**Product**
A pneumatic load handling manipulator: floor-standing on a column, guided by one operator, with a tilting clamp for stacks of flat cartons.

**Who needs it and why**
- Packing plants that feed carton erectors by hand.
- Stacks arrive lying on pallets and must stand on edge on a feed table. Today people carry them over in armfuls.

**Targets**
- Load: 135 kg.
- Stack widths: 1000 to 1219 mm; every pallet size of ISO 6780 has a side in this range.
- Turns the stack through 90°, from lying to on edge.
- Lift: 1.4 m. The load floats at every height without resetting.
- The gripper can hang anywhere from 1.5 to 2.8 m from the column's axis, over the whole lift.
- Turns endlessly round the column; the load also turns endlessly.

**Site**
- Concrete floor, 800 x 800 mm free for the foot. Nothing may hang from the roof.
- Clear height 4.2 m.
- Machine mass at most 900 kg.
- Dry air at 0.7 MPa, 0.8 at most, through a G3/8 connection. No electrical supply.

**Safety**
- On a stop or loss of air, the load stays up and gripped, and the arm stands still.
- The clamp can't open until the stack rests.
- What comes down near the operator leaves room for a foot, to ISO 13854 (120 mm).

**Business**
- 40 machines a year.
- Build cost: at most EUR 22,000.
- The maker is a medium-sized machinery builder with machining, sheet metal, welding, painting and assembly. It has regular suppliers of castings, forgings, extrusions, mouldings, rubber parts, heat treatment, plating and pneumatics.

---

**What has to float**

The stack weighs 135 kg, but the clamp that squeezes and turns it weighs more. I allow about 183 kg for the gripper, 71 for the arm that carries it and 42 for a joint between that arm and the lifting part. Together that is about 430 kg to balance.

A counterweight is the simplest balance. With a lifting arm of 1.6 m the moment is about 7.7 kN m, links included. One metre behind the column that needs 7680 / 9.81 = 783 kg, which breaks the 900 kg limit once the machine is added. So air carries the load.

A carriage on a vertical mast would also balance at every height. At full reach the overturning moment is about 15 kN m. On a carriage 1 m long that puts 15 kN on each end, and rolling friction of 0.005 costs the operator 150 N. I choose a parallelogram instead. Its four pivots see up to 65 kN each, but on a 20 mm radius with friction of 0.002 they cost under 10 N at the load.

The parallelogram also keeps the elbow upright, so the lift feels everything beyond it at 1600 mm, however the second arm is folded. The elbow's axis lies 210 mm beyond the outer pivots, and the second arm is 1735 mm long. That gives 3545 mm with level links. At the top of the lift the links lean 44° and 3096 mm remain, which is the figure to hold against the brief.

**One pressure for every height**

The load's lever shrinks with the cosine of the lift angle, so the cylinders' lever must too. I pin two cylinders to the head, 250 mm above and below the upper pivot, and run both rods to horn plates on the upper link. The lower one pushes and the upper one pulls. At 44° their levers are 183 and 175 mm; 250 x cos 44° is 180. The pair averages out what each does wrong, and their forces along the link nearly cancel.

At 0.7 MPa a 160 bore gives 27.3 kN on 250 mm, or 6.8 kN m: too little. A 200 bore is wider than the 192 mm between the lower link's two bars, where the lower cylinder has to work. I take 180 with a 40 rod: 17.8 + 16.9 kN, 8.7 kN m. The load then needs 0.62 MPa. 180 isn't a standard ISO size, so we build these two ourselves from an extruded, honed aluminium barrel with four lobes that take the cap screws. All other cylinders are bought.

**Links, elbow and arm**

The outer pivots carry the second arm's moment, about 6.9 kN m over a 150 mm gap: 46 kN with level links, 64 at the top. Each pivot gets a 40 mm pin of 42CrMo4 in two sealed spherical roller bearings of 90 kN static rating, which follow the pin's bow.

With the arm out to the side the links are twisted, so the upper one is a closed round tube, 114.3 x 8. The lower one is two bars and a web; the horns swing through an opening in it. Straps on the head let the lower pin shift 2.5 mm either way, to set the elbow's axis plumb.

The second arm is a 120 x 100 x 5 tube with a mitred leg. Its top wall pulls with 66 kN at the hub (6.3 kN m over 95 mm), just where the hub's hole has cut most of that wall away. A strap round the hub's neck takes the pull across.

All three upright axes run in pairs of taper roller bearings, of 100, 70 and 50 mm bore. A locknut clamps the cones on a spacer that sets the preload.

The column is a 245 x 6 tube. 15 kN m gives 57 MPa in the plain tube. The gussets end in a thin wall, so a ring inside backs it just above their tips.

**Parking without electricity**

Each upright axis has a 6 mm steel disc and an air caliper. One caliper design serves all of them: 2100 N on two pads at a friction of 0.4 gives 1680 N at the pads. The slew has two calipers and holds 730 N m, the elbow 320 and the swivel 170. The calipers float on brass slides, so the discs aren't bent.

**Turning and gripping the stack**

Two blades squeeze the stack from its sides. Each jaw runs on profile rails and is pulled by an 80 mm cylinder with 3170 N at 0.7 MPa. On rubber at a friction of 0.6, two faces hold 3.8 kN against a weight of 1.32 kN. The blades toe in 0.6°, because the structure springs open under the grip.

The slide tilts on two posts. Level blades are the hard case: the stack's middle is 822 mm out, so it needs 1.09 kN m, and by estimate the slide's own weight adds about 0.3. Two 125 mm cylinders on 200 mm cranks, 36° off square, give 2.78 kN m.

**Forty a year**

Patterns for a cast head or elbow would be spread over only 40 machines a year, and the cost aim rules that out. The structure is laser-cut plate and stock tube, welded. Machining is kept to what fits or locates something, such as bearing seats, pilots and rail seats, and these stay free of paint. Many plates carry their own hook holes, slots or locating edges, since cut contours cost little.

**Air, and what happens without it**

The supply enters the column and passes a rotary union and the hollow slew spindle to a cabinet on the head. From there a conduit lies on the lower link. The elbow turns only 300°, so its tubes simply twist in the hollow spindle. The swivel turns endlessly and needs a five-passage union: supply and four pilots.

Piloted valves on the lift cylinders' ports shut when the supply or the stop signal falls. The slew and elbow brakes draw on a reserve tank, so they still go on. The jaws open only when the lift's pressure shows that the stack rests. A threaded rod with nuts limits the lift both ways and carries the arm when the air is let out.

**Putting it together**

Anchor and level the column, bolt on the slew unit, then the head. The lower cylinder and lower link go in first, then the upper link, the upper cylinder and the elbow. The second arm's spindle drops into the elbow from above. The gripper is built on a bench and hangs on four screws. The upright axes have grease nipples, the link bearings are sealed, and the head's valves sit behind one door.

**Check against the brief**

- Load, 135 kg: the lift meets it at 0.62 MPa in the cylinders. Lasting strength isn't shown: if the strap took all the pull at the hub, it would see 66 kN / 261 mm² = 253 MPa beside the neck, against a yield of 355. The fatigue of the welds there has to be worked out before release. The grip counts on a friction of 0.6, which is to be tested on real cartons.
- Stack widths: met, 990 to 1270 mm.
- Stacks lying on pallets: met only higher up. The level blades' lower edge stops 0.66 m above the floor, less the sag. How low do the buyer's stacks lie? Lower ones need a raised pallet or a redrawn gripper.
- Tilt, 90°: met, with 277 of the cylinders' 280 mm stroke and 2.78 kN m against about 1.4.
- Lift: met with the blades level, 1620 mm. Missed with them plumb: their tips meet the floor while the links are still 149 mm above level, which leaves 0.96 m. Room for a foot takes 0.12 m of that and the estimated sag about 0.05 m, which leaves 0.79 m, less the overrun of the interlock below. A column 0.61 m taller would bring the top to 4.41 m, over the clear height. Sag included, the plumb tips rise to 0.91 m above the floor: is that enough for the buyer's feed table?
- Floating at every height: met in the geometry, within 1 %. Seal friction is to be tested.
- Gripper from 1.5 to 2.8 m: met, 0.55 to 3.10 m at the top of the lift, the worst place.
- Endless turning: met for the column, and for the load with the blades plumb, but with them level only further out; neither axis has a stop. Level blades sweep 1.3 m round the swivel, so even at 1.5 m from the column's axis they can meet the head. Plumb, the gripper sweeps 0.9 m and clears the head, which reaches out 0.4 m. Does the buyer need the full turn with level blades that close in?
- Foot: met, 700 mm square; nothing hangs from the roof.
- Clear height: met, 3.80 m at the top.
- Mass: I estimate 675 to 780 kg; the first machine is to be weighed.
- Air, G3/8 and no electrics: met. The inlet is G3/8, every valve works by air, by hand or by a piston's magnet, and at 0.8 MPa the lift barrels' 4 mm wall sees only 0.8 x 90 / 4 = 18 MPa.
- Stop, loss of air and clamp release: provided for in the circuit, to be tested, except that the arm must stand still without air, which is missed. Air presses the brakes on, so they hold only as long as the stored air lasts. Springs must press them on and air release them; the cylinders' size, the room for the swivel's, which has only 9 mm left under it, and how the elbow keeps its drag have to be worked out.
- Foot room: the handle stops 190 mm above the floor and by estimate sags to 135 under load, which would meet 120; to be tested. The blades miss it. Hanging plumb, their tips reach the floor with the links still above level, and only the operator prevents that. An air interlock between lift and tilt must stop the lowering and the tilting down while the tips are still 120 mm up, sag included. The lift's valves sit on the head and the tilt's on the gripper, and the five passages of the swivel's union are all taken, so how the interlock's signals get across has to be worked out; its overrun is to be tested.
- Cost: not costed, so EUR 22,000 isn't shown; the machine has to be priced before release. Laser-cut weldments, a shared caliper and bought cylinders serve it.

Two more weak spots are mine. With a full load at 0.7 MPa only 0.08 MPa is left to speed up the lift, so it will rise at an estimated 0.2 to 0.25 m/s. And the links' twist makes a sideways arm drift, by estimate with 44 N m. The released elbow brake therefore drags with 45 N m, which the operator feels as 26 N at the gripper, and as 51 N when pushing against the drift. 45 barely tops 44, so the drag has to be tested with the arm out to the side. If the arm still drifts, the drag regulator must be set above 0.12 MPa, and the operator pushes harder.

The model that follows still has the air-pressed brakes and no interlock between lift and tilt. Both changes hold up its release, as do the fatigue sums at the hub, the pricing and the buyer's three answers.

design.py (build123d, millimetres) builds the pieces and their assembly, and ends with product, the parts list, where each made piece names the folder of its shop programs. Its other words: bodies: what moves as one, the first standing still; joins: how the copies of a body hold; joints: a tree, each at 0 in the pose drawn; stops: copies that meet at the end of a range; loops: pins that close a linkage; springs: their two ends; cables: drawn only; order: each copy with the way it comes from, and how far; show: about six seconds of the product at work; stands: false if it is held, hung or bolted down; mounted: what a wall, door or bench holds; carries: the load of its use; yearly: how many are made in a year; spec: the ratings, loads, sizes and flows of such a product; drives: what moves each axis; tools: tool points with their payload. Part 1 of 5:

FILE: design.py
"""Column-mounted pneumatic manipulator with a tilting clamp for stacks of flat cartons."""

from math import atan2, cos, degrees, dist, radians, sin, tan

from build123d import *


SLEW, ELBOW, SWIVEL, TILT = 236.5, 125, -56.5, 38
LIFT_RANGE = (-18.5, 44)  # 1620 mm of lift; the handle stops 190 above the floor and sags to 135, clear of a foot by ISO 13854
ELBOW_RANGE = (-135, 165)  # from the straight arm: radii of 470 to 3545
TILT_RANGE = (0, 90)  # from level blades

# Walls, plates and pins are stock sizes that stay under 0.6 of yield with the payload at full reach
# Hexagon bolts are class 10.9, socket screws 12.9 and washers 300 HV; screws without a locking nut go in with thread locker, pipe threads with sealant

# Skeleton
PIVOT_Z, PIVOT_GAP, LINK = 2440, 150, 1600
ELBOW_X, ARM = 210, 1735
PAYLOAD_KG = 135

# Threads: ISO 261 coarse, and ISO 228 pipe threads
G18, G38, G12 = 9.73, 16.66, 20.96
PITCH = {5: 0.8, 6: 1, 8: 1.25, 10: 1.5, 12: 1.75, 16: 2, 20: 2.5, G18: 0.907, G38: 1.337, G12: 1.814}
TAP_DRILL = {5: 4.2, 6: 5, 8: 6.8, 10: 8.5, 12: 10.2, 16: 14, 20: 17.5, G18: 8.8, G38: 15.25, G12: 19.15}
CLEAR = {5: 5.5, 6: 6.6, 8: 9, 10: 11, 12: 13, 16: 18, 20: 22}
FLATS = {6: 10, 8: 13, 10: 16, 12: 18, 16: 24, 20: 30, 24: 36, 30: 46}
PLAY, SLIP = 0.05, 0.02  # off pins, spigots and rods; off what carries a bearing ring, ground to g6
TIGHT, CUP_TIGHT = 0.02, 0.06  # on bearing rings that are clamped or shut in, and on the cups, round which the load turns
PLUG_TIGHT = 0.08  # over a plastic plug's ribs
WELD_PLAY = 0.4  # in a hole that takes a welded boss
STRETCH = 0.97  # a rubber sleeve's bore, of what it grips

# Base and column
BASE, BASE_T, BASE_Z, ANCHOR_SPAN, SPARE_ANCHOR_SPAN, ANCHOR_L = 700, 20, 30, 600, 635, 85
COLUMN_D, COLUMN_WALL, COLUMN_TOP = 245, 6, 1770
FLANGE_D, FLANGE_T, FLANGE_PCD, FLANGE_BOLTS = 365, 20, 320, 6
COLUMN_Z = BASE_Z + BASE_T
COLUMN_L = COLUMN_TOP - FLANGE_T - COLUMN_Z
GUSSETS, GUSSET_T, GUSSET_H, GUSSET_W = 6, 10, 255, 175
COLUMN_RING_Z, COLUMN_RING_T, COLUMN_RING_BORE = COLUMN_Z + GUSSET_H + 5, 8, 125
INLET_Z, INLET_D = 1630, 25

# Rotary unions: a grommet in a stay keeps each housing from turning with its rotor
UNION_D, UNION_STEM, UNION_STAY_Z, UNION_STAY_T, UNION_WAY = 40, 18, 36, 5, 45
MULTI_D, MULTI_STEM, MULTI_TOP, MULTI_WAY, TORQUE_PIN_X, TORQUE_PIN_D = 60, 30, 112, 65, 43, 6  # the swivel's union of five passages
PILOT_D, PILOTS = 4, {"run": (3, 8), "rested": (-3, 8), "free": (-3, -8), "load": (3, -8)}  # pilot tubes, and their places round the supply tube
SOCKET_SPREAD, MULTI_SPREAD = 1.2, 2.6  # how far they fan out to their sockets
RIVET_NUT_HOLE, RIVET_NUT_HEAD = 7, 1  # blind rivet nuts M5

# The load turns with each spindle, so its cones slide on, as in a wheel hub. The locknut clamps them on a spacer, which is faced to give the preload.
# Taper roller bearings, ISO 355: bore, outside, width, cone width, cup width, corner radii
SLEW_BEARING, ELBOW_BEARING, SWIVEL_BEARING = (100, 180, 37, 34, 29, 3, 2.5), (70, 125, 26.25, 24, 21, 2, 1.5), (50, 90, 21.75, 20, 17, 1.5, 1.5)
ROLLERS, ROLLER_LEAN, ROLLER_TAPER, CONE_SPACER_WALL = 20, 14.12, 1.88, 5
# Locknuts, DIN 981: thread, outside, height
SLEW_NUT, ELBOW_NUT, SWIVEL_NUT = (100, 130, 18), (70, 92, 12), (50, 70, 11)
# Lip seals, DIN 3760: shaft, outside, width
SLEW_SEAL, ELBOW_SEAL, SWIVEL_SEAL = (170, 200, 15), (95, 125, 12), (65, 90, 10)

# Slew unit, heights above the column's top
SLEW_D, SLEW_PILOT, SLEW_FOOT, SLEW_TOP = 250, 222, -35, 159
SLEW_SEATS, SLEW_END, SLEW_FACE, SLEW_SPIGOT = (20, 103), -58, 181, (60, 28)
SLEW_CHAMBER = (200, 34, 89)  # holds the grease: bore, floor and roof
HEAD_PCD, HEAD_SCREWS = 125, 8

# Brakes; a caliper's origin is on the disc's rim, its cylinder on the +z side. It floats on a slide in its bracket, and a spring draws it clear.
# 2100 N on two pads at a friction of 0.4 hold 730 N m at the slew, which has two calipers, 320 at the elbow and 170 at the swivel.
DISC_T, DISC_SCREWS = 6, 6
SLEW_DISC, ELBOW_DISC, SWIVEL_DISC = (470, 226), (420, 200), (240, 108)  # outside, screw circle
CALIPER_X, CALIPER_W, CALIPER_Z, THROAT_X, THROAT_Z = (-52, 42), 76, (-19, 32), 4, (-8, 15)
PAD_X, PAD_D, PAD_T, PAD_GAP, SHOE_D, SHOE_STUD = -17, 30, 4, 1, 32, 15
FLOAT_X, FLOAT_Z, FLOAT_W, FLOAT_L, FLOAT_PLAY, FLOAT_ROOM = 24, 12, 18, 46, 0.2, 3  # the slot's room is the pad's gap and 2 of wear
FLOAT_FLANGE, FLOAT_FLANGE_T, SPRING_HOLE = (30, 54), 5, 11.5
SPRING_D, SPRING_WIRE, SPRING_COILS, SPRING_FREE, SPRING_L = 11, 1.2, 5, 23, 16  # 31 N against a caliper's weight of 20
CALIPER_HOLES = [(FLOAT_X, FLOAT_Z - 15), (FLOAT_X, FLOAT_Z)]
BRAKE_BORE, BRAKE_E, BRAKE_L, BRAKE_TG, BRAKE_WH, BRAKE_PL = 63, 75.5, 59, 56.5, 8, 8.2  # ISO 21287
SHOE_Z = DISC_T / 2 + PAD_GAP + PAD_T
SHOE_L = CALIPER_Z[1] - BRAKE_WH - SHOE_Z
BRACKET_T = 15

# Head
FLOOR_T, FLOOR_LEDGE, FLOOR_SEAT_D, FLOOR_SEAT_DEEP, HEAD_WASHER_T = 30, 6, 180, 1, 3
FLOOR_Z = COLUMN_TOP + SLEW_FACE - FLOOR_SEAT_DEEP
DECK_Z = FLOOR_Z + FLOOR_T
CHEEK_Y, CHEEK_T, CHEEK_R, CHEEK_H = 170, 10, 10, 750
CHEEK_FRONT, CHEEK_REAR, CHEEK_REAR_TOP, CHEEK_LIPS = 100, -120, -80, (104, 120)
CHEEK_IN = CHEEK_Y - CHEEK_T
WALL_T, WALL_H, TIE_H = 6, 440, 90
# The straps hang on the upper pin and carry the lower one, which the adjuster screws shift by 2.5 either way to set the elbow plumb
STRAP_W, STRAP_T, STRAP_SHIFT, STRAP_SCREW_Z, STRAP_HOLE = 64, 18, 2.5, -98, 14
ADJUSTER_X, ADJUSTER_T, ADJUSTER_H, ADJUSTER_L = 38, 20, 11, 30
ANCHOR_GAP = 250  # cylinder trunnions, above and below the upper pivot
BLOCK, BLOCK_T, BLOCK_SPAN, BLOCK_SHIM_T = 70, 20, 48, 1.5  # shims are chosen to fill the welded head's width
BLOCK_Y = CHEEK_IN - BLOCK_SHIM_T
NEEDLE_RACE, NEEDLE_D, NEEDLE_L, THRUST_T, END_PLAY = 35, 47, 18, 2, 0.2  # needle bearings NA 4906
CABINET_W, CABINET_H, CABINET_DEEP, CABINET_Z, CABINET_T, DOOR_LIP = 380, 350, 190, 2275, 1.5, 27
DOOR_SCREW_Y, DOOR_SCREW_Z, SHUT_OFF_X, SHUT_OFF_Z = 110, CABINET_DEEP - 14, 25 - CABINET_W / 2, CABINET_DEEP - 42
CABINET_HOLES = [(x, y) for x in (-110, 110) for y in (-158, 128)]
# Valves on the cabinet's back, and the ways of their tubes through it
VALVE_SPAN, VALVE_H, VALVE_DEEP = 36, 64, 52
VALVES = {
    "filter": (-134, -45), "check": (-32, -45), "empty": (-12, 75), "drag": (54, 75), "load": (44, -30), "relay": (118, -30), "guard": (-134, 75), "brake": (-25, -138)}
VALVE_PORTS = [(-14, -22), (14, -22), (-14, 22), (14, 22), (0, 0), (0, 22)]
CABINET_WAYS = {"feed": (-85, -132), "tank": (32, -104), "lower": (85, -132), "brake": (132, -132), "upper": (115, 95), "arm": (-70, 85)}
TANK_D, TANK_L, TANK_Z, TANK_SPAN = 100, 240, 2075, 280
BRAKE_WAY, REAR_BRAKE_WAY, WAY_D, SMALL_WAY_D = (55, 2130), 146, 36, 20

# Parallelogram
TUBE_D, TUBE_WALL, TUBE_OVER = 114.3, 8, 60
# Each pivot runs in two sealed spherical roller bearings, which follow the bow of its pin under 65 kN.
# The end screws clamp inner rings, spacer and shims; the shims are peeled to fill the welded fork
PIN_D, PIVOT_BEARING_D, PIVOT_BEARING_W, BOSS_D, BOSS_BORE, SPACER_D, SPACER_WALL, SHIM_T, PIN_SHORT = 40, 80, 28, 92, 76, 46, 2.5, 3, 1
BAR_Y, BAR_T, BAR_H, BAR_EYE, WEB_T, WEB_END = 96, 8, 56, 108, 3, 95
HORN_X, HORN_Z, HORN_Y, HORN_T, HORN_ROOT, HORN_PIN_D = 1185, 205, 21, 10, (1085, 1222), 30
CLIP_XS, CLIP_Y, CLIP_REACH, CLIP_T, CONDUIT_D = (420, 820, 1230), 70, 24, 4, 28.5  # corrugated conduit of 23 bore
CONDUIT_IN = 25  # how far it reaches into the cabinet
WASHER_T = 5
HANG_HOLE = 8  # for the coater's hooks and the mill's fixtures

# Lift limiter: with the air let out, the loaded arm rests on it with 38 kN
LIMIT_X, LIMIT_PIVOT, LIMIT_FORK, LIMIT_T, LIMIT_H, LIMIT_NOSE = 205, (205, -245), 22, 15, 100, 45
LIMIT_Y = CHEEK_Y - LIMIT_FORK
LIMIT_ROD, LIMIT_BORE, LIMIT_BLOCK_D, LIMIT_FLAT, LIMIT_STUD_D, NUT_24, THIN_NUT_24 = 395, 25, 50, 18, 60, 21.5, 12
LIMIT_JOURNAL, LIMIT_PLAY, LIMIT_FILLET, KEEPER_T, KEEPER_SPAN = 35, 0.5, 1, 3, 72  # the block lies between its shoulder and a keeper

# Balancing cylinders, lengths from the trunnion: 34.7 kN together at 0.7 MPa.
# The barrel is the maker's own extruded profile, honed and hard anodised; the caps are screwed into its four lobes.
BORE, BARREL_D, BARREL_Z, BARREL_L, LOBE_W, LOBE_SPAN, CAP_SCREW = 180, 188, 165, 560, 24, 142, 12
CAP, CAP_T, CAP_CORNER, CAP_SPIGOT, NOSE_D, NOSE_L, PORT_Y = BARREL_D, 30, 114, 12, 64, 30, -58
CAP_RIB_T, CAP_RIB_H, CAP_RIB_REACH, CAP_RIB_R = 12, 16, 85, 12
ROD_D, GLAND_BORE, ROD_TAIL, PISTON_Z, PISTON_L = 40, 40.6, 33, 430, 40
SEAL_GROOVE, GUIDE_GROOVE, GLAND_GROOVE = (5, 16, 7.5), (21, 36, 2.5), (47, 56, 5)  # from, to, depth under the running face
TRUNNION_D, TRUNNION_FLAT, TRUNNION_FLAT_W, JOURNAL_D, TAIL_D, TAIL_BORE = 55, 22, 60, 30, 45, 21
JOURNAL_Y = BLOCK_Y - NEEDLE_L - 2 * END_PLAY
FRONT_Z = BARREL_Z + BARREL_L
LIFT_L = dist((0, ANCHOR_GAP), (HORN_X, HORN_Z))

# Rod ends, ISO 12240-4 series K: bore, thread, ball width, eye width, eye, length, thread length, shank
EYE_30, EYE_25, EYE_20 = (30, 30, 37, 25, 70, 110, 51, 40), (25, 24, 31, 22, 60, 94, 42, 33.5), (20, 20, 25, 18, 46, 77, 33, 27.5)
LIMIT_EYE = (25, 24, 20, 17, 64, 94, 48, 33.5)  # the narrow series E, which keeps its load close to the stud's shoulder
ROD_SHOULDER = LIFT_L - EYE_30[5] - 15

# Elbow, from the upper outer pin
SIDE_Y, SIDE_T, SIDE_TOP, SIDE_FOOT, SIDE_REAR = 115, 10, 86, -98, -58
FRONT_X, FRONT_T, SADDLE_T, SADDLE_Y = 90, 20, 20, 108
SADDLE_X = FRONT_X + FRONT_T
SADDLE_HOLES = [(y, z) for y in (-85, 85) for z in (-78, 66)]
COLLAR_ZS, COLLAR_T = (-55, 33), 10
ELBOW_D, ELBOW_FOOT, ELBOW_TOP, ELBOW_SEATS, ELBOW_END = 145, -90, 84, (-48.75, 42.75), -105
DRIFT = (SADDLE_X + SADDLE_T / 2, -84)
STOP_T, STOP_FOOT, STOP_TOP, STOP_HOLES = 10, 34, 112, [(-35, 55), (30, 62)]
STOP_Y = SIDE_Y + SIDE_T + STOP_T
ELBOW_TIE_T, TIE_ARCH_D, TIE_ARCH_Z, SOCKET_WAY = 15, 128, 26, 35
COVER_T, COVER_Y, COVER_NOSE, COVER_KNEE, COVER_CHIN, COVER_HEEL = 1.5, 114, (308, 52), 272, -112, (85, -200)
COVER_SLOPE = degrees(atan2(COVER_CHIN - COVER_HEEL[1], COVER_NOSE[0] - COVER_HEEL[0]))
COVER_SCREW_ZS, COVER_WAY = (-78, 66), (ELBOW_X + 14, -12)
ELBOW_DISC_Z, RING_D, RING_T, HUB_FLANGE_T = 105, 230, 6, 8

# Second arm, from the elbow's axis at the height of the upper pins
ARM_W, ARM_H, ARM_WALL, ARM_Z = 120, 100, 5, 180
HUB_D, HUB_NECK, HUB_TOP = 109, 76, 244
ARM_STRAP_L, ARM_STRAP_T = 280, 8
HUB_BORE, HUB_FLOOR, HUB_WAY, SPINDLE_BORE = 64, 145, 28, 36  # the air tubes' way into the arm
LEG_FOOT, LEG_CAP_T, DROP_D, DROP_WALL, DROP_L, DROP_FLANGE_T = -235, 8, 108, 4, 152, 12
LEG_L = ARM_Z - LEG_FOOT
LUG_T, TAIL_T = 25, 15
LUG_X = (STOP_Y + ARM_W / 2 * cos(radians(ELBOW_RANGE[1]))) / sin(radians(ELBOW_RANGE[1]))
LUG_Y = (STOP_Y + LUG_X * sin(radians(ELBOW_RANGE[0]))) / cos(radians(ELBOW_RANGE[0]))

# Swivel, heights from its top face
SWIVEL_Z = PIVOT_Z + LEG_FOOT - LEG_CAP_T - DROP_L - DROP_FLANGE_T
SWIVEL_FLANGE, SWIVEL_FLANGE_T, SWIVEL_PCD, SWIVEL_SCREWS, SWIVEL_PILOT, SWIVEL_L = 170, 18, 146, 6, 98, 125
SWIVEL_D, SWIVEL_SEATS, SWIVEL_END = 126, (-89, -45), -9
STEM_D, STEM_SPIGOT, STEM_BORE, STEM_WAY, STEM_WAY_Z = SWIVEL_SEAL[0], 40, 28.5, 32, -182

# Grease nipples, between the two bearings of each upright axis
SLEW_NIPPLE, ELBOW_NIPPLE, SWIVEL_NIPPLE = (0, SLEW_D / 2, 62), (ELBOW_D / 2, 0, 0), (0, SWIVEL_D / 2, -53)

# Tool frame: x toward the operator from the swivel's axis, heights above the floor
BEAM, BEAM_WALL, BEAM_X, BEAM_Z = 70, 3, (-125, 845), 1735
BEAM_TOP, BEAM_FOOT = BEAM_Z + BEAM / 2, BEAM_Z - BEAM / 2
HANGER_L, HANGER_W, HANGER_T, SEAT_T, RISER_T, HANGER_SPAN = 280, 124, 12, 8, 15, (90, 94)
HANGER_Z = BEAM_TOP + SEAT_T + RISER_T
RIB_XS, RIB_T = (-110, 0, 110), 6
POST, POST_WALL, POST_X, POST_Y, POST_TOP, POST_OVER, STUB_W = 60, 3, 290, 180, 2110, 35, 50
TILT_Z, TILT_PIN_D, TILT_BOSS_D, TILT_BUSH = 1308, 25, 40, (25, 28, 21.5, 35, 1.5)
EAR_PIN, EAR_T = (458, 2090), 12
POST_CLIP_X, POST_CLIP_ZS, EAR_CLIP, EAR_CLIP_SLOPE = -11, (1500, 1970), (-112, 32), 32
CRANK_R, CRANK_ANGLE = 200, -36
CRANK = (CRANK_R * cos(radians(CRANK_ANGLE)), CRANK_R * sin(radians(CRANK_ANGLE)))
TILT_E, TILT_BODY, TILT_BORE, TILT_ROD_D = 150, (45, 465), 125, 32

# Cross slide: from the tilt axis, blades toward -x
ROCKER_Y, ROCKER_T, TILT_SHIM_T = 34, 8, 2  # the shims are peeled to line up both forks with the posts
TILT_BOSS_Y = ROCKER_Y - TILT_SHIM_T - TILT_BUSH[4] - END_PLAY
CROSS_X, CROSS_ZS, CROSS_W, CROSS_H, CROSS_WALL, CROSS_L = -100, (67, -97), 70, 40, 4, 1180
CROSS_MID, CROSS_HALF = sum(CROSS_ZS) / 2, (CROSS_ZS[0] - CROSS_ZS[1]) / 2
CARRIAGE_YS, CARRIAGE_SPAN, CARRIAGE_PAD, CARRIAGE_PAD_T, PAD_STAY_T, GUIDE_H = (435, 545), (45, 57), (190, 72), 8, 8, 36  # profile rail, size 25
RAIL_Y, RAIL_L, RAIL_W, RAIL_PITCH, RAIL_SCREWS = 540, 360, 23, 60, 6
RAIL_HOLES = [(k - (RAIL_SCREWS - 1) / 2) * RAIL_PITCH for k in range(RAIL_SCREWS)]
SEAT_CUT = 2  # milled off the rails' seats and the carriages' pads after welding
SLIDE_X, SLIDE_T = CROSS_X - CROSS_W / 2 - CARRIAGE_PAD_T - GUIDE_H, 10
BLADE_X = SLIDE_X + SEAT_CUT - SLIDE_T
BLADE_Y, BLADE_L, BLADE_W, BLADE_T, LINING_T, LINING_START = 625, 1270, 256, 2.5, 2, 70
TOE_IN = 0.6  # degrees: what cross tubes, jaws and blades spring open under the grip
BLADE_RIB_T, BLADE_RIB_H, BLADE_RIB_L, RIB_BRIDGE_T, SCALLOP = 6, (90, 20), 1240, 4, 35
JAW_TUBE_W, JAW_TUBE_H, JAW_TUBE_WALL, JAW_TUBE_YS = 40, 50, 4, (RAIL_Y - RAIL_L / 2, RAIL_Y + RAIL_L / 2)
JAW_INSIDE = CROSS_HALF - JAW_TUBE_W / 2
JAW_STROKE, JAW_OUT = 160, 130  # the rods stand 130 out; the jaws take stacks of 990 to 1270, and so the 1000, 1100, 1200 and 1219 of ISO 6780
JAW_FACE_Y, JAW_MOUNT_T, JAW_STUD_D = 370, 10, 32
PUSH_STROKE, PUSH_X, PUSH_Y, PUSH_Z, PUSH_MOUNT_T = 160, -165, 330, 155, 8
# ISO 15552: bore, E, L8, cap, TG, RT, B, L2, rod, WH, KK
ISO_63, ISO_80 = (63, 75, 121, 40.5, 56.5, 8, 45, 27, 20, 37, 16), (80, 94, 128, 43, 72, 10, 45, 34, 25, 46, 20)
JAW_EYE_Y = JAW_FACE_Y + JAW_OUT + ISO_80[9] + ISO_80[10] / 2 + EYE_20[5]

# Handle and controls
CLAMP_X, CLAMP_T, CLAMP_SPAN, HANDLE_STEM, HANDLE_STEM_WALL = 730, 10, (66, 82), 50, 3
BOW_X, BOW_Y, BOW_Z, BOW_FOOT, BOW_D, BOW_WALL, BOW_R, GRIP_L = 735, 310, 1532, 707, 26.9, 2.3, 55, 768
BOW_CLAMP_Y, BOW_CLAMP_SPAN, BOW_CLAMP_H = 42, 42, 22
YOKE_Z, YOKE_T, FOOT_TIE_T, MID_BAR_T = BOW_Z + BOW_CLAMP_H, 6, 5, 5
UPRIGHT_X, UPRIGHT_Y, UPRIGHT_D, UPRIGHT_WALL, SPLAY = 650, 190, 25, 2, 30
MID_BAR_X = UPRIGHT_X - UPRIGHT_D / 2
STAY_X, STAY_Z = 500, 1240
BUTTON_ZS, LEVER_Z, MOUNT_SPAN, SADDLE_DEEP, BUTTON_SPAN, BUTTON_BOX_DEEP = (790, 1410), 1100, 50, 26, 42, 48
BUTTON_BOX_H, LEVER_VALVE_H = 106, 72
CONSOLE_Z, CONSOLE_W, CONSOLE_H, CONSOLE_DEEP, CONSOLE_T, CONSOLE_SIDE, CONSOLE_PITCH, CONSOLE_WAY = 1305, 140, 60, 85, 2, 30, 45, 28
BOX_X, BOX_Z, BOX_W, BOX_H, BOX_DEEP, BOX_WALL, LID_DEEP, BOX_MOUNT_T = 610, 1915, 330, 204, 120, 4, 42, 6
BOX_SPAN, LID_SPAN, MANIFOLD_SPAN, MANIFOLD_T = (160, 120), (300, 174), 180, 20
MANIFOLD_PORTS = {"left head": (-55, 10), "left rod": (-40, 10), "brake": (-22, 6), "supply": (6, 12), "right rod": (40, 10), "right head": (55, 10)}  # place and tube
GLAND_Y, CONSOLE_GLAND_Y, GLAND_DEEP, TOOL_CONDUIT_D, SOCKET_Z = 115, -70, 70, 21.2, 16  # corrugated conduit of 17 bore
# The tubes in the tool's conduits, each with its place and diameter, and the glands that they pass, each with its place and side
SLIDE_TUBES = [(-3.1, -3.9, 6), (3.1, -3.9, 6), (-4.5, 2.1, 6), (4.5, 2.1, 6), (0, 5.5, PILOT_D)]
BUTTON_TUBES = [(x, y, PILOT_D) for x, y in ((0, 0), (-3, -3), (3, -3), (-3, 3), (3, 3))]
CONSOLE_TUBES = [(x, y, PILOT_D) for x, y in ((-4.5, -2.5), (-4.5, 2.5), (0, 5), (4.5, 2.5), (4.5, -2.5), (0, -5))]
GLANDS = [(-GLAND_Y, 1, SLIDE_TUBES), (GLAND_Y, 1, SLIDE_TUBES), (-GLAND_Y, -1, BUTTON_TUBES), (GLAND_Y, -1, BUTTON_TUBES), (CONSOLE_GLAND_Y, -1, CONSOLE_TUBES)]
MANIFOLD_W, GLAND_SPREAD = 44, 1.8


def turned_by(point, angle):
    a = radians(angle)
    return point[0] * cos(a) - point[1] * sin(a), point[0] * sin(a) + point[1] * cos(a)


LIMIT_NUTS = [dist(LIMIT_PIVOT, turned_by((LIMIT_X, 0), a)) + s * LIMIT_FLAT for a, s in zip(LIFT_RANGE, (-1, 1))]
CRANK_PIN = (POST_X + turned_by(CRANK, TILT)[0], TILT_Z + turned_by(CRANK, TILT)[1])
TILT_L = dist(EAR_PIN, CRANK_PIN)
HEAD_BOSS_L = 2 * (CHEEK_IN - SHIM_T)
ELBOW_BOSS_L = 2 * (SIDE_Y - SHIM_T)

X, Y, Z = Vector(1, 0, 0), Vector(0, 1, 0), Vector(0, 0, 1)
SIDES = (-1, 1)
STANDING = (Align.CENTER, Align.CENTER, Align.MIN)
HANGING = (Align.CENTER, Align.CENTER, Align.MAX)


# Sketches, patterns and features that many pieces use


def at(x, y, z, up=Z, along=None):
    """A place whose z points up and whose x points along."""
    return Plane((x, y, z), along or (Y if abs(up.X) > 0.9 else X), up).location


def circle_of(d, count, start=0):
    return [turned_by((d / 2, 0), start + 360 * k / count) for k in range(count)]


def corners(w, h=None, x=0, y=0):
    return [(x + i * w / 2, y + j * (h or w) / 2) for i in SIDES for j in SIDES]


def outline(*points, plane=Plane.XY):
    """A polygon; a point's third number rounds that corner."""
    with BuildSketch(plane) as sketch:
        Polygon(*[p[:2] for p in points], align=None)
        for p in points:
            if len(p) > 2:
                fillet(sketch.vertices().sort_by_distance((*p[:2], 0))[0], p[2])
    return sketch.sketch


def half_section(*points):
    """Radius and height round a turned piece; a point's third number chamfers that corner."""
    with BuildSketch(Plane.XZ) as sketch:
        Polygon(*[p[:2] for p in points], align=None)
        for p in points:
            if len(p) > 2:
                chamfer(sketch.vertices().sort_by_distance((*p[:2], 0))[0], p[2])
    return sketch.sketch


def folded(points, t, r, plane=Plane.XY):
    """The edge of a bent sheet: points run counterclockwise along its outside, r is the inside radius."""
    outer = [Vector(*p) for p in points]
    normals = [Z.cross(b - a).normalized() for a, b in zip(outer, outer[1:])]
    inner = [p + (m + n) * (t / (1 + m.dot(n))) for p, m, n in zip(outer, [normals[0], *normals], [*normals, normals[-1]])]
    run = lambda line, radius: [(p.X, p.Y, radius)[: 3 if 0 < k < len(line) - 1 else 2] for k, p in enumerate(line)]
    return outline(*run(outer, r + t), *run(inner[::-1], r), plane=plane)


def box_section(w, h, wall):
    """A hollow section to EN 10219."""
    with BuildSketch() as sketch:
        RectangleRounded(w, h, 2 * wall)
        RectangleRounded(w - 2 * wall, h - 2 * wall, wall, mode=Mode.SUBTRACT)
    return sketch.sketch


def annulus(d, bore):
    with BuildSketch() as sketch:
        Circle(d / 2)
        Circle(bore / 2, mode=Mode.SUBTRACT)
    return sketch.sketch


def rounded(w, h, r, z=0):
    with BuildSketch(Plane.XY.offset(z)) as sketch:
        RectangleRounded(w, h, r)
    return sketch.sketch


def hexagon(flats, z=0):
    with BuildSketch(Plane.XY.offset(z)) as sketch:
        RegularPolygon(flats / 2, 6, major_radius=False)
    return sketch.sketch


def boss(d, z0, z1, places=((0, 0),), mode=Mode.ADD):
    """A round boss from z0 to z1 at each place."""
    with Locations(*places):
        with Locations((0, 0, z0)):
            Cylinder(d / 2, z1 - z0, align=STANDING, mode=mode)


def drill(d, places=((0, 0),), depth=None):
    """Holes right through, or so deep under each place."""
    boss(d, -(depth or 2000), 0 if depth else 2000, places, Mode.SUBTRACT)


def tap(size, places, depth):
    """Blind tapped holes under each place, drilled three pitches deeper."""
    core, end = TAP_DRILL[size], depth + 3 * PITCH[size]
    drill(size, places, depth)
    drill(core, places, end)
    with Locations(*places):
        with Locations((0, 0, -end)):
            Cone(0, core / 2, 0.3 * core, align=HANGING, mode=Mode.SUBTRACT)


def on_face(points, z, up=Z):
    return [at(x, y, z, up) for x, y in points]


def ring(d, bore, length):
    with BuildPart() as part:
        extrude(annulus(d, bore), length)
    return part.part


def box_tube(w, h, wall, length):
    with BuildPart() as tube:
        extrude(box_section(w, h, wall), length)
    return tube.part


def pin(d, length, screw, play=PLAY):
    """A pivot pin, tapped at both ends for the screws of its washers."""
    r, end = (d - play) / 2, length / 2
    with BuildPart() as part:
        revolve(half_section((0, -end), (r, -end, 1), (r, end, 1), (0, end)))
        tap(screw, [at(0, 0, s * end, Z * s) for s in SIDES], 2.2 * screw)
    return part.part


def grease_way(mouth, wall):
    """Through a housing's wall, tapped for a nipple."""
    drill(TAP_DRILL[G18], [mouth], wall + 2)
    drill(G18, [mouth], 8)


# Base and column


def make_base_plate():
    with BuildPart() as plate:
        extrude(rounded(BASE, BASE, 40), BASE_T)
        drill(CLEAR[20], corners(ANCHOR_SPAN) + circle_of(SPARE_ANCHOR_SPAN, 4))
        drill(200)  # drains the column
    return plate.part


def make_column():
    with BuildPart() as tube:
        extrude(annulus(COLUMN_D, COLUMN_D - 2 * COLUMN_WALL), COLUMN_L)
        drill(INLET_D, [at(0, -COLUMN_D / 2, INLET_Z - COLUMN_Z, -Y)], 20)
    return tube.part


def make_inlet_socket():
    with BuildPart() as socket:
        revolve(half_section((G38 / 2, -20), (INLET_D / 2 - 0.1, -20, 0.5), (INLET_D / 2 - 0.1, 0), (15, 0), (15, 10, 1), (G38 / 2, 10)))  # G3/8 right through
    return socket.part


def make_gusset():
    with BuildPart() as plate:
        extrude(outline((12, 0), (GUSSET_W, 0), (GUSSET_W, 25, 10), (55, GUSSET_H, 25), (0, GUSSET_H), (0, 12)), GUSSET_T)
    return plate.part


def make_column_ring():
    """Keeps the tube round where the gussets end. It is welded in from the foot, so that its seam lies behind their tips."""
    return ring(COLUMN_D - 2 * COLUMN_WALL - WELD_PLAY, COLUMN_RING_BORE, COLUMN_RING_T)


def make_column_flange():
    """Its bore takes the slew housing's pilot, and is milled and kept free of paint."""
    with BuildPart() as plate:
        extrude(annulus(FLANGE_D, SLEW_PILOT + WELD_PLAY), FLANGE_T)
        drill(CLEAR[16], circle_of(FLANGE_PCD, FLANGE_BOLTS, 30))
    return plate.part


def union_stay(bore, hole):
    with BuildPart() as plate:
        extrude(annulus(bore - WELD_PLAY, hole), UNION_STAY_T)
        Box(bore, hole + 20, 2 * UNION_STAY_T, mode=Mode.INTERSECT)
    return plate.part


def make_column_stay():
    return union_stay(COLUMN_D - 2 * COLUMN_WALL, UNION_WAY)


def make_slew_housing():
    seat, seal, wide = (SLEW_BEARING[1] - CUP_TIGHT) / 2, SLEW_SEAL[1] / 2, SLEW_SEAL[2]
    (low, high), (chamber, floor, roof) = SLEW_SEATS, SLEW_CHAMBER
    with BuildPart() as housing:
        revolve(half_section(
            (seal, SLEW_FOOT, 1), (SLEW_PILOT / 2, SLEW_FOOT, 1), (SLEW_PILOT / 2, FLANGE_T), (SLEW_D / 2, FLANGE_T), (SLEW_D / 2, SLEW_TOP, 1),
            (seal, SLEW_TOP, 1), (seal, SLEW_TOP - wide), (seat, SLEW_TOP - wide, 1), (seat, high), (seat - 6, high),
            (seat - 6, roof), (chamber / 2, roof), (chamber / 2, floor), (seat - 6, floor), (seat - 6, low), (seat, low), (seat, SLEW_FOOT + wide, 1), (seal, SLEW_FOOT + wide)))
        tap(8, on_face(circle_of(SLEW_DISC[1], DISC_SCREWS), SLEW_TOP), 17)
        grease_way(at(*SLEW_NIPPLE, Y), (SLEW_D - chamber) / 2)
    return housing.part


def make_slew_spindle():
    r, collar = SLEW_BEARING[0] / 2, SLEW_SEATS[1] + SLEW_BEARING[2]
    top = SLEW_FACE + SLEW_SPIGOT[1]
    with BuildPart() as spindle:
        revolve(half_section(
            (0, SLEW_END), (r, SLEW_END, 1.5), (r, -32), (r - 1.5, -32), (r - 1.5, -27), (r - SLIP / 2, -27), (r - SLIP / 2, collar),
            (SLEW_SEAL[0] / 2, collar, 1), (SLEW_SEAL[0] / 2, SLEW_FACE, 1), (SLEW_SPIGOT[0] / 2, SLEW_FACE), (SLEW_SPIGOT[0] / 2, top, 1), (0, top)))
        drill(TAP_DRILL[G12])  # the air passage
        drill(G12, [at(0, 0, top), at(0, 0, SLEW_END, -Z)], 16)
        tap(16, on_face(circle_of(HEAD_PCD, HEAD_SCREWS, 22.5), SLEW_FACE), 26)
    return spindle.part


def spacer_foot(bearing, seats):
    return seats[0] - bearing[2] + bearing[3]


def cone_spacer(bearing, seats):
    bore, length = bearing[0] / 2, sum(seats) - 2 * spacer_foot(bearing, seats)
    with BuildPart() as tube:
        revolve(half_section((bore + 0.5, 0, 1), (bore + CONE_SPACER_WALL, 0), (bore + CONE_SPACER_WALL, length), (bore + 0.5, length, 1)))
    return tube.part


def make_slew_cone_spacer():
    return cone_spacer(SLEW_BEARING, SLEW_SEATS)


def seal_sleeve(bearing, seal, length):
    """Lies between locknut and cone, and carries the lower seal."""
    bore, nose = bearing[0] / 2 + 0.05, bearing[0] / 2 + 9
    with BuildPart() as sleeve:
        revolve(half_section((bore, 0, 0.5), (seal[0] / 2, 0, 0.5), (seal[0] / 2, length - 2, 1), (nose, length - 2), (nose, length), (bore, length, 0.5)))
    return sleeve.part


def make_slew_sleeve():
    return seal_sleeve(SLEW_BEARING, SLEW_SEAL, SLEW_SEATS[0] - SLEW_BEARING[2] - SLEW_FOOT)


def make_slew_disc():
    with BuildPart() as disc:
        extrude(annulus(SLEW_DISC[0], SLEW_SEAL[0] + 10), DISC_T)
        drill(CLEAR[8], circle_of(SLEW_DISC[1], DISC_SCREWS))
        drill(13, circle_of(380, 12, 15))  # for pegs that meet the caliper, where a site needs stops
    return disc.part


# Brake caliper, the same on all three upright axes


def make_caliper():
    (x0, x1), (z0, z1) = CALIPER_X, CALIPER_Z
    with BuildPart() as body:
        extrude(outline((x0, z0), (x1, z0), (x1, z1), (x0, z1), (x0, THROAT_Z[1]), (THROAT_X, THROAT_Z[1]), (THROAT_X, THROAT_Z[0]), (x0, THROAT_Z[0]), plane=Plane.XZ), CALIPER_W / 2, both=True)
        drill(SHOE_D, [(PAD_X, 0, z1)], z1)
        screws = on_face(corners(BRAKE_TG, x=PAD_X), z1)
        drill(6, screws[:2], z1)
        tap(6, screws[2:], 13)
        tap(8, [at(x, CALIPER_W / 2, z, Y) for x, z in CALIPER_HOLES], 18)
    return body.part


def make_brake_shoe():
    r, neck, tip = SHOE_D / 2 - PLAY, SHOE_L + 4, SHOE_L + SHOE_STUD
    with BuildPart() as shoe:  # M10 in the cylinder's rod
        revolve(half_section((0, 0), (r, 0, 0.5), (r, SHOE_L, 0.5), (3.9, SHOE_L), (3.9, neck), (5, neck), (5, tip, 1), (0, tip)))
    return shoe.part


def float_stem():
    return Pos(FLOAT_X, FLOAT_Z) * rounded(FLOAT_W, FLOAT_L, 4)


def float_slot():
    return Pos(FLOAT_X, FLOAT_Z + FLOAT_ROOM / 2) * rounded(FLOAT_W + FLOAT_PLAY, FLOAT_L + FLOAT_ROOM, 3.5)


def make_caliper_slide():
    stem = BRACKET_T + FLOAT_PLAY
    with BuildPart() as block:
        extrude(float_stem(), stem)
        extrude(Pos(FLOAT_X, FLOAT_Z) * rounded(*FLOAT_FLANGE, 4), -FLOAT_FLANGE_T)
        drill(CLEAR[8], CALIPER_HOLES)
        drill(SPRING_HOLE, [at(FLOAT_X, FLOAT_Z + FLOAT_L / 2, BRACKET_T / 2, Y)], SPRING_L - FLOAT_ROOM)
    return block.part


def make_caliper_spring():
    return ring(SPRING_D, SPRING_D - 2 * SPRING_WIRE, SPRING_L)


def caliper_bracket(knee, *foot):
    back = CALIPER_X[1] + 2
    with BuildPart() as plate:
        extrude(outline((THROAT_X, CALIPER_Z[0], 3), (back, CALIPER_Z[0], 3), (back, knee, 10), *foot), BRACKET_T)
        extrude(float_slot(), BRACKET_T, mode=Mode.SUBTRACT)
    return plate.part


def make_slew_brake_bracket():
    cheek = CHEEK_Y - SLEW_DISC[0] / 2
    return caliper_bracket(70, (-25, 168, 10), (cheek, 168), (cheek, 108), (-32, 108, 5), (THROAT_X, 40, 5))


def make_rear_brake_bracket():
    wall, deck = -CHEEK_REAR - SLEW_DISC[0] / 2, DECK_Z - COLUMN_TOP - SLEW_TOP - DISC_T / 2
    ledge, under = wall + FLOOR_LEDGE, deck - FLOOR_T
    return caliper_bracket(48, (wall, 85), (wall, deck), (ledge, deck), (ledge, under), (THROAT_X, under, 5))


def make_elbow_brake_bracket():
    collar, root = ELBOW_DISC_Z + DISC_T / 2 - COLLAR_ZS[1] - COLLAR_T, 68 - ELBOW_DISC[0] / 2
    return caliper_bracket(46, (15, collar, 10), (root, collar), (root, 28), (THROAT_X, 28, 5))


def make_swivel_brake_bracket():
    hanger = SWIVEL_Z - SWIVEL_L - DISC_T / 2 - HANGER_Z - HANGER_T
    return caliper_bracket(46, (10, hanger), (-45, hanger), (THROAT_X, 20, 5))


# Head


def make_head_floor():
    edge, rear, front = CHEEK_Y + FLOOR_LEDGE, CHEEK_REAR - FLOOR_LEDGE, CHEEK_FRONT + 8
    with BuildPart() as plate:
        extrude(outline((rear, -edge, 8), (100, -edge, 20), (165, -212, 8), (185, -185, 8), (front, -110, 20), (front, edge, 15), (rear, edge, 8)), FLOOR_T)
        drill(SLEW_SPIGOT[0] + WELD_PLAY)
        boss(FLOOR_SEAT_D, 0, FLOOR_SEAT_DEEP, mode=Mode.SUBTRACT)  # the spindle's seat, faced after welding and left bare
        drill(CLEAR[16], circle_of(HEAD_PCD, HEAD_SCREWS, 22.5))
        drill(HANG_HOLE, corners(140, 260))
    return plate.part


def make_near_cheek():
    pivot = PIVOT_Z - DECK_Z
    across = lambda points: [at(x, 0, z, Y) for x, z in points]
    with BuildPart() as cheek:
        extrude(folded([(CHEEK_FRONT, CHEEK_LIPS[0]), (CHEEK_FRONT, CHEEK_Y), (CHEEK_REAR, CHEEK_Y)], CHEEK_T, CHEEK_R), CHEEK_H)
        extrude(outline((CHEEK_REAR, WALL_H), (CHEEK_REAR_TOP, CHEEK_H), (CHEEK_REAR, CHEEK_H), plane=Plane.XZ), -CHEEK_Y, mode=Mode.SUBTRACT)
        extrude(outline((CHEEK_LIPS[0], 0), (CHEEK_LIPS[1], CHEEK_H), (CHEEK_LIPS[0], CHEEK_H), plane=Plane.YZ), CHEEK_FRONT, mode=Mode.SUBTRACT)
        drill(PIN_D, across([(0, pivot)]))
        drill(PIN_D + 2 * STRAP_SHIFT, across([(0, pivot - PIVOT_GAP)]))
        drill(10, across([(0, pivot + STRAP_SCREW_Z)]))
        extrude(Plane.XZ * Pos(-15, 36) * rounded(150, 32, 5), -CHEEK_Y, mode=Mode.SUBTRACT)  # takes a lifting sling
        for z in (pivot - ANCHOR_GAP, pivot + ANCHOR_GAP):
            drill(JOURNAL_D + 2, across([(0, z)]))
            drill(CLEAR[8], across(corners(BLOCK_SPAN, y=z)))
    return cheek.part


def make_far_cheek():
    with BuildPart() as cheek:
        mirror(make_near_cheek(), Plane.XZ)
        drill(SMALL_WAY_D, [at(BRAKE_WAY[0], 0, BRAKE_WAY[1] - DECK_Z, Y)])
    return cheek.part


def valve_holes():
    return [(x + s * VALVE_SPAN / 2, y) for x, y in VALVES.values() for s in SIDES]


def make_head_wall():
    behind = lambda points: [(x, y + CABINET_Z - DECK_Z) for x, y in points]
    with BuildPart() as plate:
        extrude(outline((-CHEEK_IN, 0), (CHEEK_IN, 0), (CHEEK_IN, WALL_H), (-CHEEK_IN, WALL_H)), WALL_T)
        drill(6, behind(CABINET_HOLES + valve_holes()) + [(s * TANK_SPAN / 2, TANK_Z - DECK_Z) for s in SIDES])
        drill(WAY_D, behind(CABINET_WAYS.values()))
    return plate.part


def make_head_tie():
    with BuildPart() as plate:
        Box(2 * CHEEK_IN, TIE_H, WALL_T, align=STANDING)
    return plate.part


def make_pin_strap():
    with BuildPart() as strap:
        extrude(rounded(STRAP_W, PIVOT_GAP + STRAP_W, 18), STRAP_T)
        drill(PIN_D, [(0, s * PIVOT_GAP / 2) for s in SIDES])
        drill(STRAP_HOLE, [(0, PIVOT_GAP / 2 + STRAP_SCREW_Z)])
    return strap.part


def make_adjuster_lug():
    with BuildPart() as lug:
        extrude(outline((-20, 0), (20, 0), (20, 27, 12), (-20, 27, 12)), ADJUSTER_T)
        drill(16, [(0, ADJUSTER_H)])
    return lug.part


def make_trunnion_block():
    with BuildPart() as block:
        extrude(rounded(BLOCK, BLOCK, 8), BLOCK_T)
        drill(NEEDLE_RACE + 3)
        drill(NEEDLE_D - TIGHT, [(0, 0, BLOCK_T)], NEEDLE_L)
        drill(8, corners(BLOCK_SPAN))
    return block.part


def make_block_shim():
    with BuildPart() as shim:
        extrude(rounded(BLOCK, BLOCK, 8), BLOCK_SHIM_T)
        drill(JOURNAL_D + 2)  # its rim shuts both bearing rings in
        drill(CLEAR[8], corners(BLOCK_SPAN))
    return shim.part


def tray(w, h, deep, t):
    """A sheet with four sides folded up, and relieved corners."""
    with BuildPart() as sheet:
        extrude(folded([(-w / 2, deep), (-w / 2, 0), (w / 2, 0), (w / 2, deep)], t, t, Plane.XZ), h / 2 - 2 * t - 0.5, both=True)
        extrude(folded([(-h / 2, deep), (-h / 2, 0), (h / 2, 0), (h / 2, deep)], t, t, Plane.YZ), w / 2 - 2 * t - 0.5, both=True)
    return sheet.part


def make_cabinet():
    with BuildPart() as box:
        add(tray(CABINET_W, CABINET_H, CABINET_DEEP, CABINET_T))
        drill(CLEAR[6], CABINET_HOLES + valve_holes())
        drill(WAY_D, CABINET_WAYS.values())
        drill(22.5, [at(SHUT_OFF_X, -CABINET_H / 2, SHUT_OFF_Z, -Y)], 5)
        drill(SMALL_WAY_D, [at(0, -CABINET_H / 2, REAR_BRAKE_WAY, -Y)], 5)
        drill(RIVET_NUT_HOLE, [at(0, s * DOOR_SCREW_Y, DOOR_SCREW_Z, X) for s in SIDES])
    return box.part


def make_cabinet_door():
    over = 2 * (CABINET_T + RIVET_NUT_HEAD)
    with BuildPart() as door:
        add(tray(CABINET_W + over, CABINET_H + over, DOOR_LIP, CABINET_T))
        drill(CLEAR[5], [at(0, s * DOOR_SCREW_Y, CABINET_DEEP + 2 * CABINET_T - DOOR_SCREW_Z, X) for s in SIDES])
    return door.part


def limiter_plate(root, journal):
    tail, half = root - LIMIT_PIVOT[0], LIMIT_H / 2
    with BuildPart() as plate:
        extrude(outline((tail, -half), (LIMIT_NOSE, -half), (LIMIT_NOSE, half), (tail, half)), LIMIT_T)
        drill(journal + LIMIT_PLAY)
    return plate.part


def keeper_holes():
    return [(0, s * KEEPER_SPAN / 2) for s in SIDES]


def make_outer_limiter_plate():
    with BuildPart() as plate:
        add(limiter_plate(45, LIMIT_BLOCK_D))
        drill(6, keeper_holes())
    return plate.part


def make_inner_limiter_plate():
    return limiter_plate(CHEEK_FRONT, LIMIT_JOURNAL)


def make_limiter_keeper():
    with BuildPart() as plate:
        extrude(rounded(24, KEEPER_SPAN + 20, 8), KEEPER_T)
        drill(CLEAR[6], keeper_holes())
    return plate.part


def make_limiter_bridge():
    with BuildPart() as plate:
        Box(2 * (LIMIT_FORK + LIMIT_T), LIMIT_H, LIMIT_T, align=STANDING)
    return plate.part


def cross_hole(d, flat, wide):
    """A hole across a shaft, between two flats."""
    with Locations(*[(s * (flat + 10), 0, 0) for s in SIDES]):
        Box(20, 4 * flat, wide, mode=Mode.SUBTRACT)
    drill(d, [at(0, 0, 0, X)])


def make_limiter_block():
    end, shoulder, r = LIMIT_FORK + LIMIT_T - LIMIT_PLAY, LIMIT_PLAY - LIMIT_FORK, LIMIT_BLOCK_D / 2
    with BuildPart() as block:
        revolve(half_section((0, -end), (LIMIT_JOURNAL / 2, -end, 1), (LIMIT_JOURNAL / 2, shoulder), (r, shoulder), (r, end, 1), (0, end)))
        cross_hole(LIMIT_BORE, LIMIT_FLAT, 2 * LIMIT_FORK)
    return block.part


def make_limiter_stud():
    shoulder, wall, root = LIMIT_Y - LIMIT_EYE[2] / 2 - END_PLAY, TUBE_D / 2 + 5, LIMIT_STUD_D / 2
    end, r = 2 * LIMIT_Y - shoulder, (LIMIT_EYE[0] - PLAY) / 2
    with BuildPart() as stud:  # welded into both walls of the link
        revolve(half_section((0, -wall), (root, -wall, 1), (root, wall + 25), (17, shoulder), (r, shoulder), (r, end, 0.5), (0, end)))
        fillet(stud.edges().filter_by(GeomType.CIRCLE).sort_by_distance((0, r, shoulder))[0], LIMIT_FILLET)
        tap(8, [(0, 0, end)], 20)
    return stud.part


# Parallelogram


def make_upper_link():
    with BuildPart() as tube:
        extrude(Plane.YZ.offset(-TUBE_OVER) * annulus(TUBE_D, TUBE_D - 2 * TUBE_WALL), LINK + 2 * TUBE_OVER)
        drill(BOSS_D + WELD_PLAY, [at(x, 0, 0, Y) for x in (0, LINK)])
        drill(LIMIT_STUD_D + WELD_PLAY, [at(LIMIT_X, 0, 0, Y)])
        with BuildSketch():  # the horns pass right through
            with Locations(*[(sum(HORN_ROOT) / 2, s * (HORN_Y + HORN_T / 2)) for s in SIDES]):
                SlotCenterToCenter(HORN_ROOT[1] - HORN_ROOT[0], HORN_T + WELD_PLAY)
        extrude(amount=TUBE_D, both=True, mode=Mode.SUBTRACT)
    return tube.part


def pivot_boss(length):
    r, end, seat = (PIVOT_BEARING_D - TIGHT) / 2, length / 2, length / 2 - PIVOT_BEARING_W
    with BuildPart() as part:
        revolve(half_section((r, -end, 0.5), (BOSS_D / 2, -end, 1), (BOSS_D / 2, end, 1), (r, end, 0.5), (r, seat), (BOSS_BORE / 2, seat), (BOSS_BORE / 2, -seat), (r, -seat)))
    return part.part


def make_head_boss():
    return pivot_boss(HEAD_BOSS_L)


def make_elbow_boss():
    return pivot_boss(ELBOW_BOSS_L)


def pivot_spacer(boss_length):
    r, length = SPACER_D / 2, boss_length - 2 * PIVOT_BEARING_W
    with BuildPart() as tube:
        revolve(half_section((r - SPACER_WALL, 0, 1), (r, 0), (r, length), (r - SPACER_WALL, length, 1)))
    return tube.part


def make_head_spacer():
    return pivot_spacer(HEAD_BOSS_L)


def make_elbow_spacer():
    return pivot_spacer(ELBOW_BOSS_L)


def make_horn():
    rear, front = (x - HORN_X for x in HORN_ROOT)
    tip = HORN_Z + front
    with BuildPart() as plate:
        extrude(outline(
            (rear, -150, 80), (-30, -tip, 35), (front, -tip, 35), (front, 66, 8), (8, 115, 70), (50, HORN_Z + 10, 30),
            (10, tip + 8, 30), (-45, tip - 12, 50), (rear, 130, 150)), HORN_T)
        drill(HORN_PIN_D, [(0, s * HORN_Z) for s in SIDES])
        drill(HANG_HOLE, [(-70, 105)])
    return plate.part


def make_link_bar():
    with BuildPart() as bar:
        with BuildSketch() as side:
            Rectangle(LINK, BAR_H, align=(Align.MIN, Align.CENTER))
            with Locations((0, 0), (LINK, 0)):
                Circle(BAR_EYE / 2)
            fillet([v for v in side.vertices() if abs(abs(v.Y) - BAR_H / 2) < 0.01], 40)
        extrude(amount=BAR_T)
        drill(BOSS_D + WELD_PLAY, [(0, 0), (LINK, 0)])
        drill(HANG_HOLE, [(1290, 0)])
    return bar.part


def make_link_web():
    with BuildPart() as plate:
        extrude(outline((WEB_END, -BAR_Y), (LINK - WEB_END, -BAR_Y), (LINK - WEB_END, BAR_Y), (WEB_END, BAR_Y)), WEB_T)
        extrude(Pos(sum(HORN_ROOT) / 2 + 18, 0) * rounded(330, 80, 12), WEB_T, mode=Mode.SUBTRACT)  # the horns swing in it
        drill(RIVET_NUT_HOLE, [(x, CLIP_Y - CLIP_REACH) for x in CLIP_XS])
    return plate.part


def make_head_pin():
    return pin(PIN_D, 2 * (CHEEK_Y + STRAP_T - PIN_SHORT), 10, SLIP)


def make_elbow_pin():
    return pin(PIN_D, 2 * (SIDE_Y + SIDE_T - PIN_SHORT), 10, SLIP)


def make_horn_pin():
    return pin(HORN_PIN_D, 2 * (HORN_Y + HORN_T), 8)


def make_end_washer():
    return ring(52, CLEAR[10], WASHER_T)


def make_small_washer():
    return ring(38, CLEAR[8], WASHER_T)


# Balancing cylinder


def barrel_profile():
    with BuildSketch() as profile:
        Circle(BARREL_D / 2)
        for angle in (45, 135):
            SlotCenterToCenter(LOBE_SPAN / cos(radians(45)), LOBE_W, rotation=angle)
        fillet([v for v in profile.vertices() if abs(v.center().length - BARREL_D / 2) < 0.01 and abs(v.Y) > 1], 8)
    return profile.sketch


def make_cylinder_barrel():
    with BuildPart() as tube:
        extrude(barrel_profile(), BARREL_L)
        drill(BORE)
        chamfer([e for e in tube.edges().filter_by(GeomType.CIRCLE) if e.is_closed], 1)
        tap(CAP_SCREW, on_face(corners(LOBE_SPAN), 0, -Z) + on_face(corners(LOBE_SPAN), BARREL_L), 35)
    return tube.part


def cylinder_cap(skirt):
    r, top = BORE / 2 - PLAY, CAP_T + NOSE_L
    with BuildPart() as cap:
        revolve(half_section(
            (0, -CAP_SPIGOT), (r, -CAP_SPIGOT, 1), (r, -8), (BORE / 2 - 2.4, -8), (BORE / 2 - 2.4, -4), (r, -4), (r, 0), (CAP_CORNER, 0),
            (CAP_CORNER, CAP_T, 3), (skirt, CAP_T), (NOSE_D / 2, CAP_T + CAP_RIB_H), (NOSE_D / 2, top, 1), (0, top)))
        Box(CAP, CAP, 4 * top, mode=Mode.INTERSECT)
        drill(CLEAR[CAP_SCREW], corners(LOBE_SPAN))
        drill(TAP_DRILL[G38], [(0, PORT_Y)])
        boss(G38, CAP_T - 14, top, [(0, PORT_Y)], Mode.SUBTRACT)
    return cap.part


def make_rear_cap():
    with BuildPart() as cap:
        add(cylinder_cap(44))
        tap(20, [(0, 0, CAP_T + NOSE_L)], 40)
    return cap.part


def cap_ribs():
    hub = NOSE_D / 2 + 2
    with BuildSketch() as star:
        Circle(hub)
        for angle in (45, 135):
            Rectangle(2 * CAP_RIB_REACH + 4, CAP_RIB_T, rotation=angle)
        fillet([v for v in star.vertices() if abs(v.center().length - hub) < 0.01 and abs(v.Y) > 1], CAP_RIB_R)
    return star.sketch

def make_front_cap():
    with BuildPart() as cap:
        add(cylinder_cap(CAP_RIB_REACH))
        with BuildSketch(Plane.XY.offset(CAP_T)):
            Circle(CAP_CORNER)
            add(cap_ribs(), mode=Mode.SUBTRACT)
        extrude(amount=CAP_RIB_H, mode=Mode.SUBTRACT)
        drill(GLAND_BORE)
        boss(46, -CAP_SPIGOT, 50 - CAP_SPIGOT, mode=Mode.SUBTRACT)  # guide bush
        boss(ROD_D + 2 * GLAND_GROOVE[2], *GLAND_GROOVE[:2], mode=Mode.SUBTRACT)  # rod seal
    return cap.part


def make_piston():
    r, bore, recess = BORE / 2 - 0.5, 12.05, PISTON_L - 1.9
    grooves = [p for z0, z1, deep in (SEAL_GROOVE, GUIDE_GROOVE) for p in ((r, z0), (BORE / 2 - deep, z0), (BORE / 2 - deep, z1), (r, z1))]
    with BuildPart() as piston:  # an O-ring in the recess seals it to the rod's shoulder
        revolve(half_section((bore, 0, 0.5), (r, 0, 1), *grooves, (r, PISTON_L, 1), (15.3, PISTON_L), (15.3, recess), (bore, recess)))
    return piston.part


def make_piston_rod():
    r, front = (ROD_D - PLAY) / 2, ROD_SHOULDER - PISTON_Z
    with BuildPart() as rod:  # M24 x 2 behind the piston, M30 x 2 in the rod end
        revolve(half_section(
            (0, -ROD_TAIL), (12, -ROD_TAIL, 1.5), (12, 2), (10.5, 2), (10.5, 7), (12, 7), (12, PISTON_L), (r, PISTON_L, 0.5),
            (r, front, 1), (13.5, front), (13.5, front + 5), (15, front + 5), (15, front + 55, 1.5), (0, front + 55)))
    return rod.part


def make_trunnion():
    r, shoulder = (JOURNAL_D + TIGHT) / 2, BLOCK_Y - BLOCK_T - THRUST_T - END_PLAY
    half = [(TRUNNION_D / 2, shoulder, 1), (NEEDLE_RACE / 2, shoulder), (NEEDLE_RACE / 2, JOURNAL_Y), (r, JOURNAL_Y), (r, BLOCK_Y - 1, 1), (0, BLOCK_Y - 1)]
    with BuildPart() as shaft:
        revolve(half_section(*half, *[(x, -z, *edge) for x, z, *edge in half[::-1]]))
        cross_hole(TAIL_BORE, TRUNNION_FLAT, TRUNNION_FLAT_W)
    return shaft.part


def make_tail_spacer():
    length = BARREL_Z - CAP_T - NOSE_L - TRUNNION_FLAT
    with BuildPart() as spacer:
        revolve(half_section((TAIL_BORE / 2, 0), (TAIL_D / 2, 0, 1), (TAIL_D / 2, length, 1), (TAIL_BORE / 2, length)))
    return spacer.part
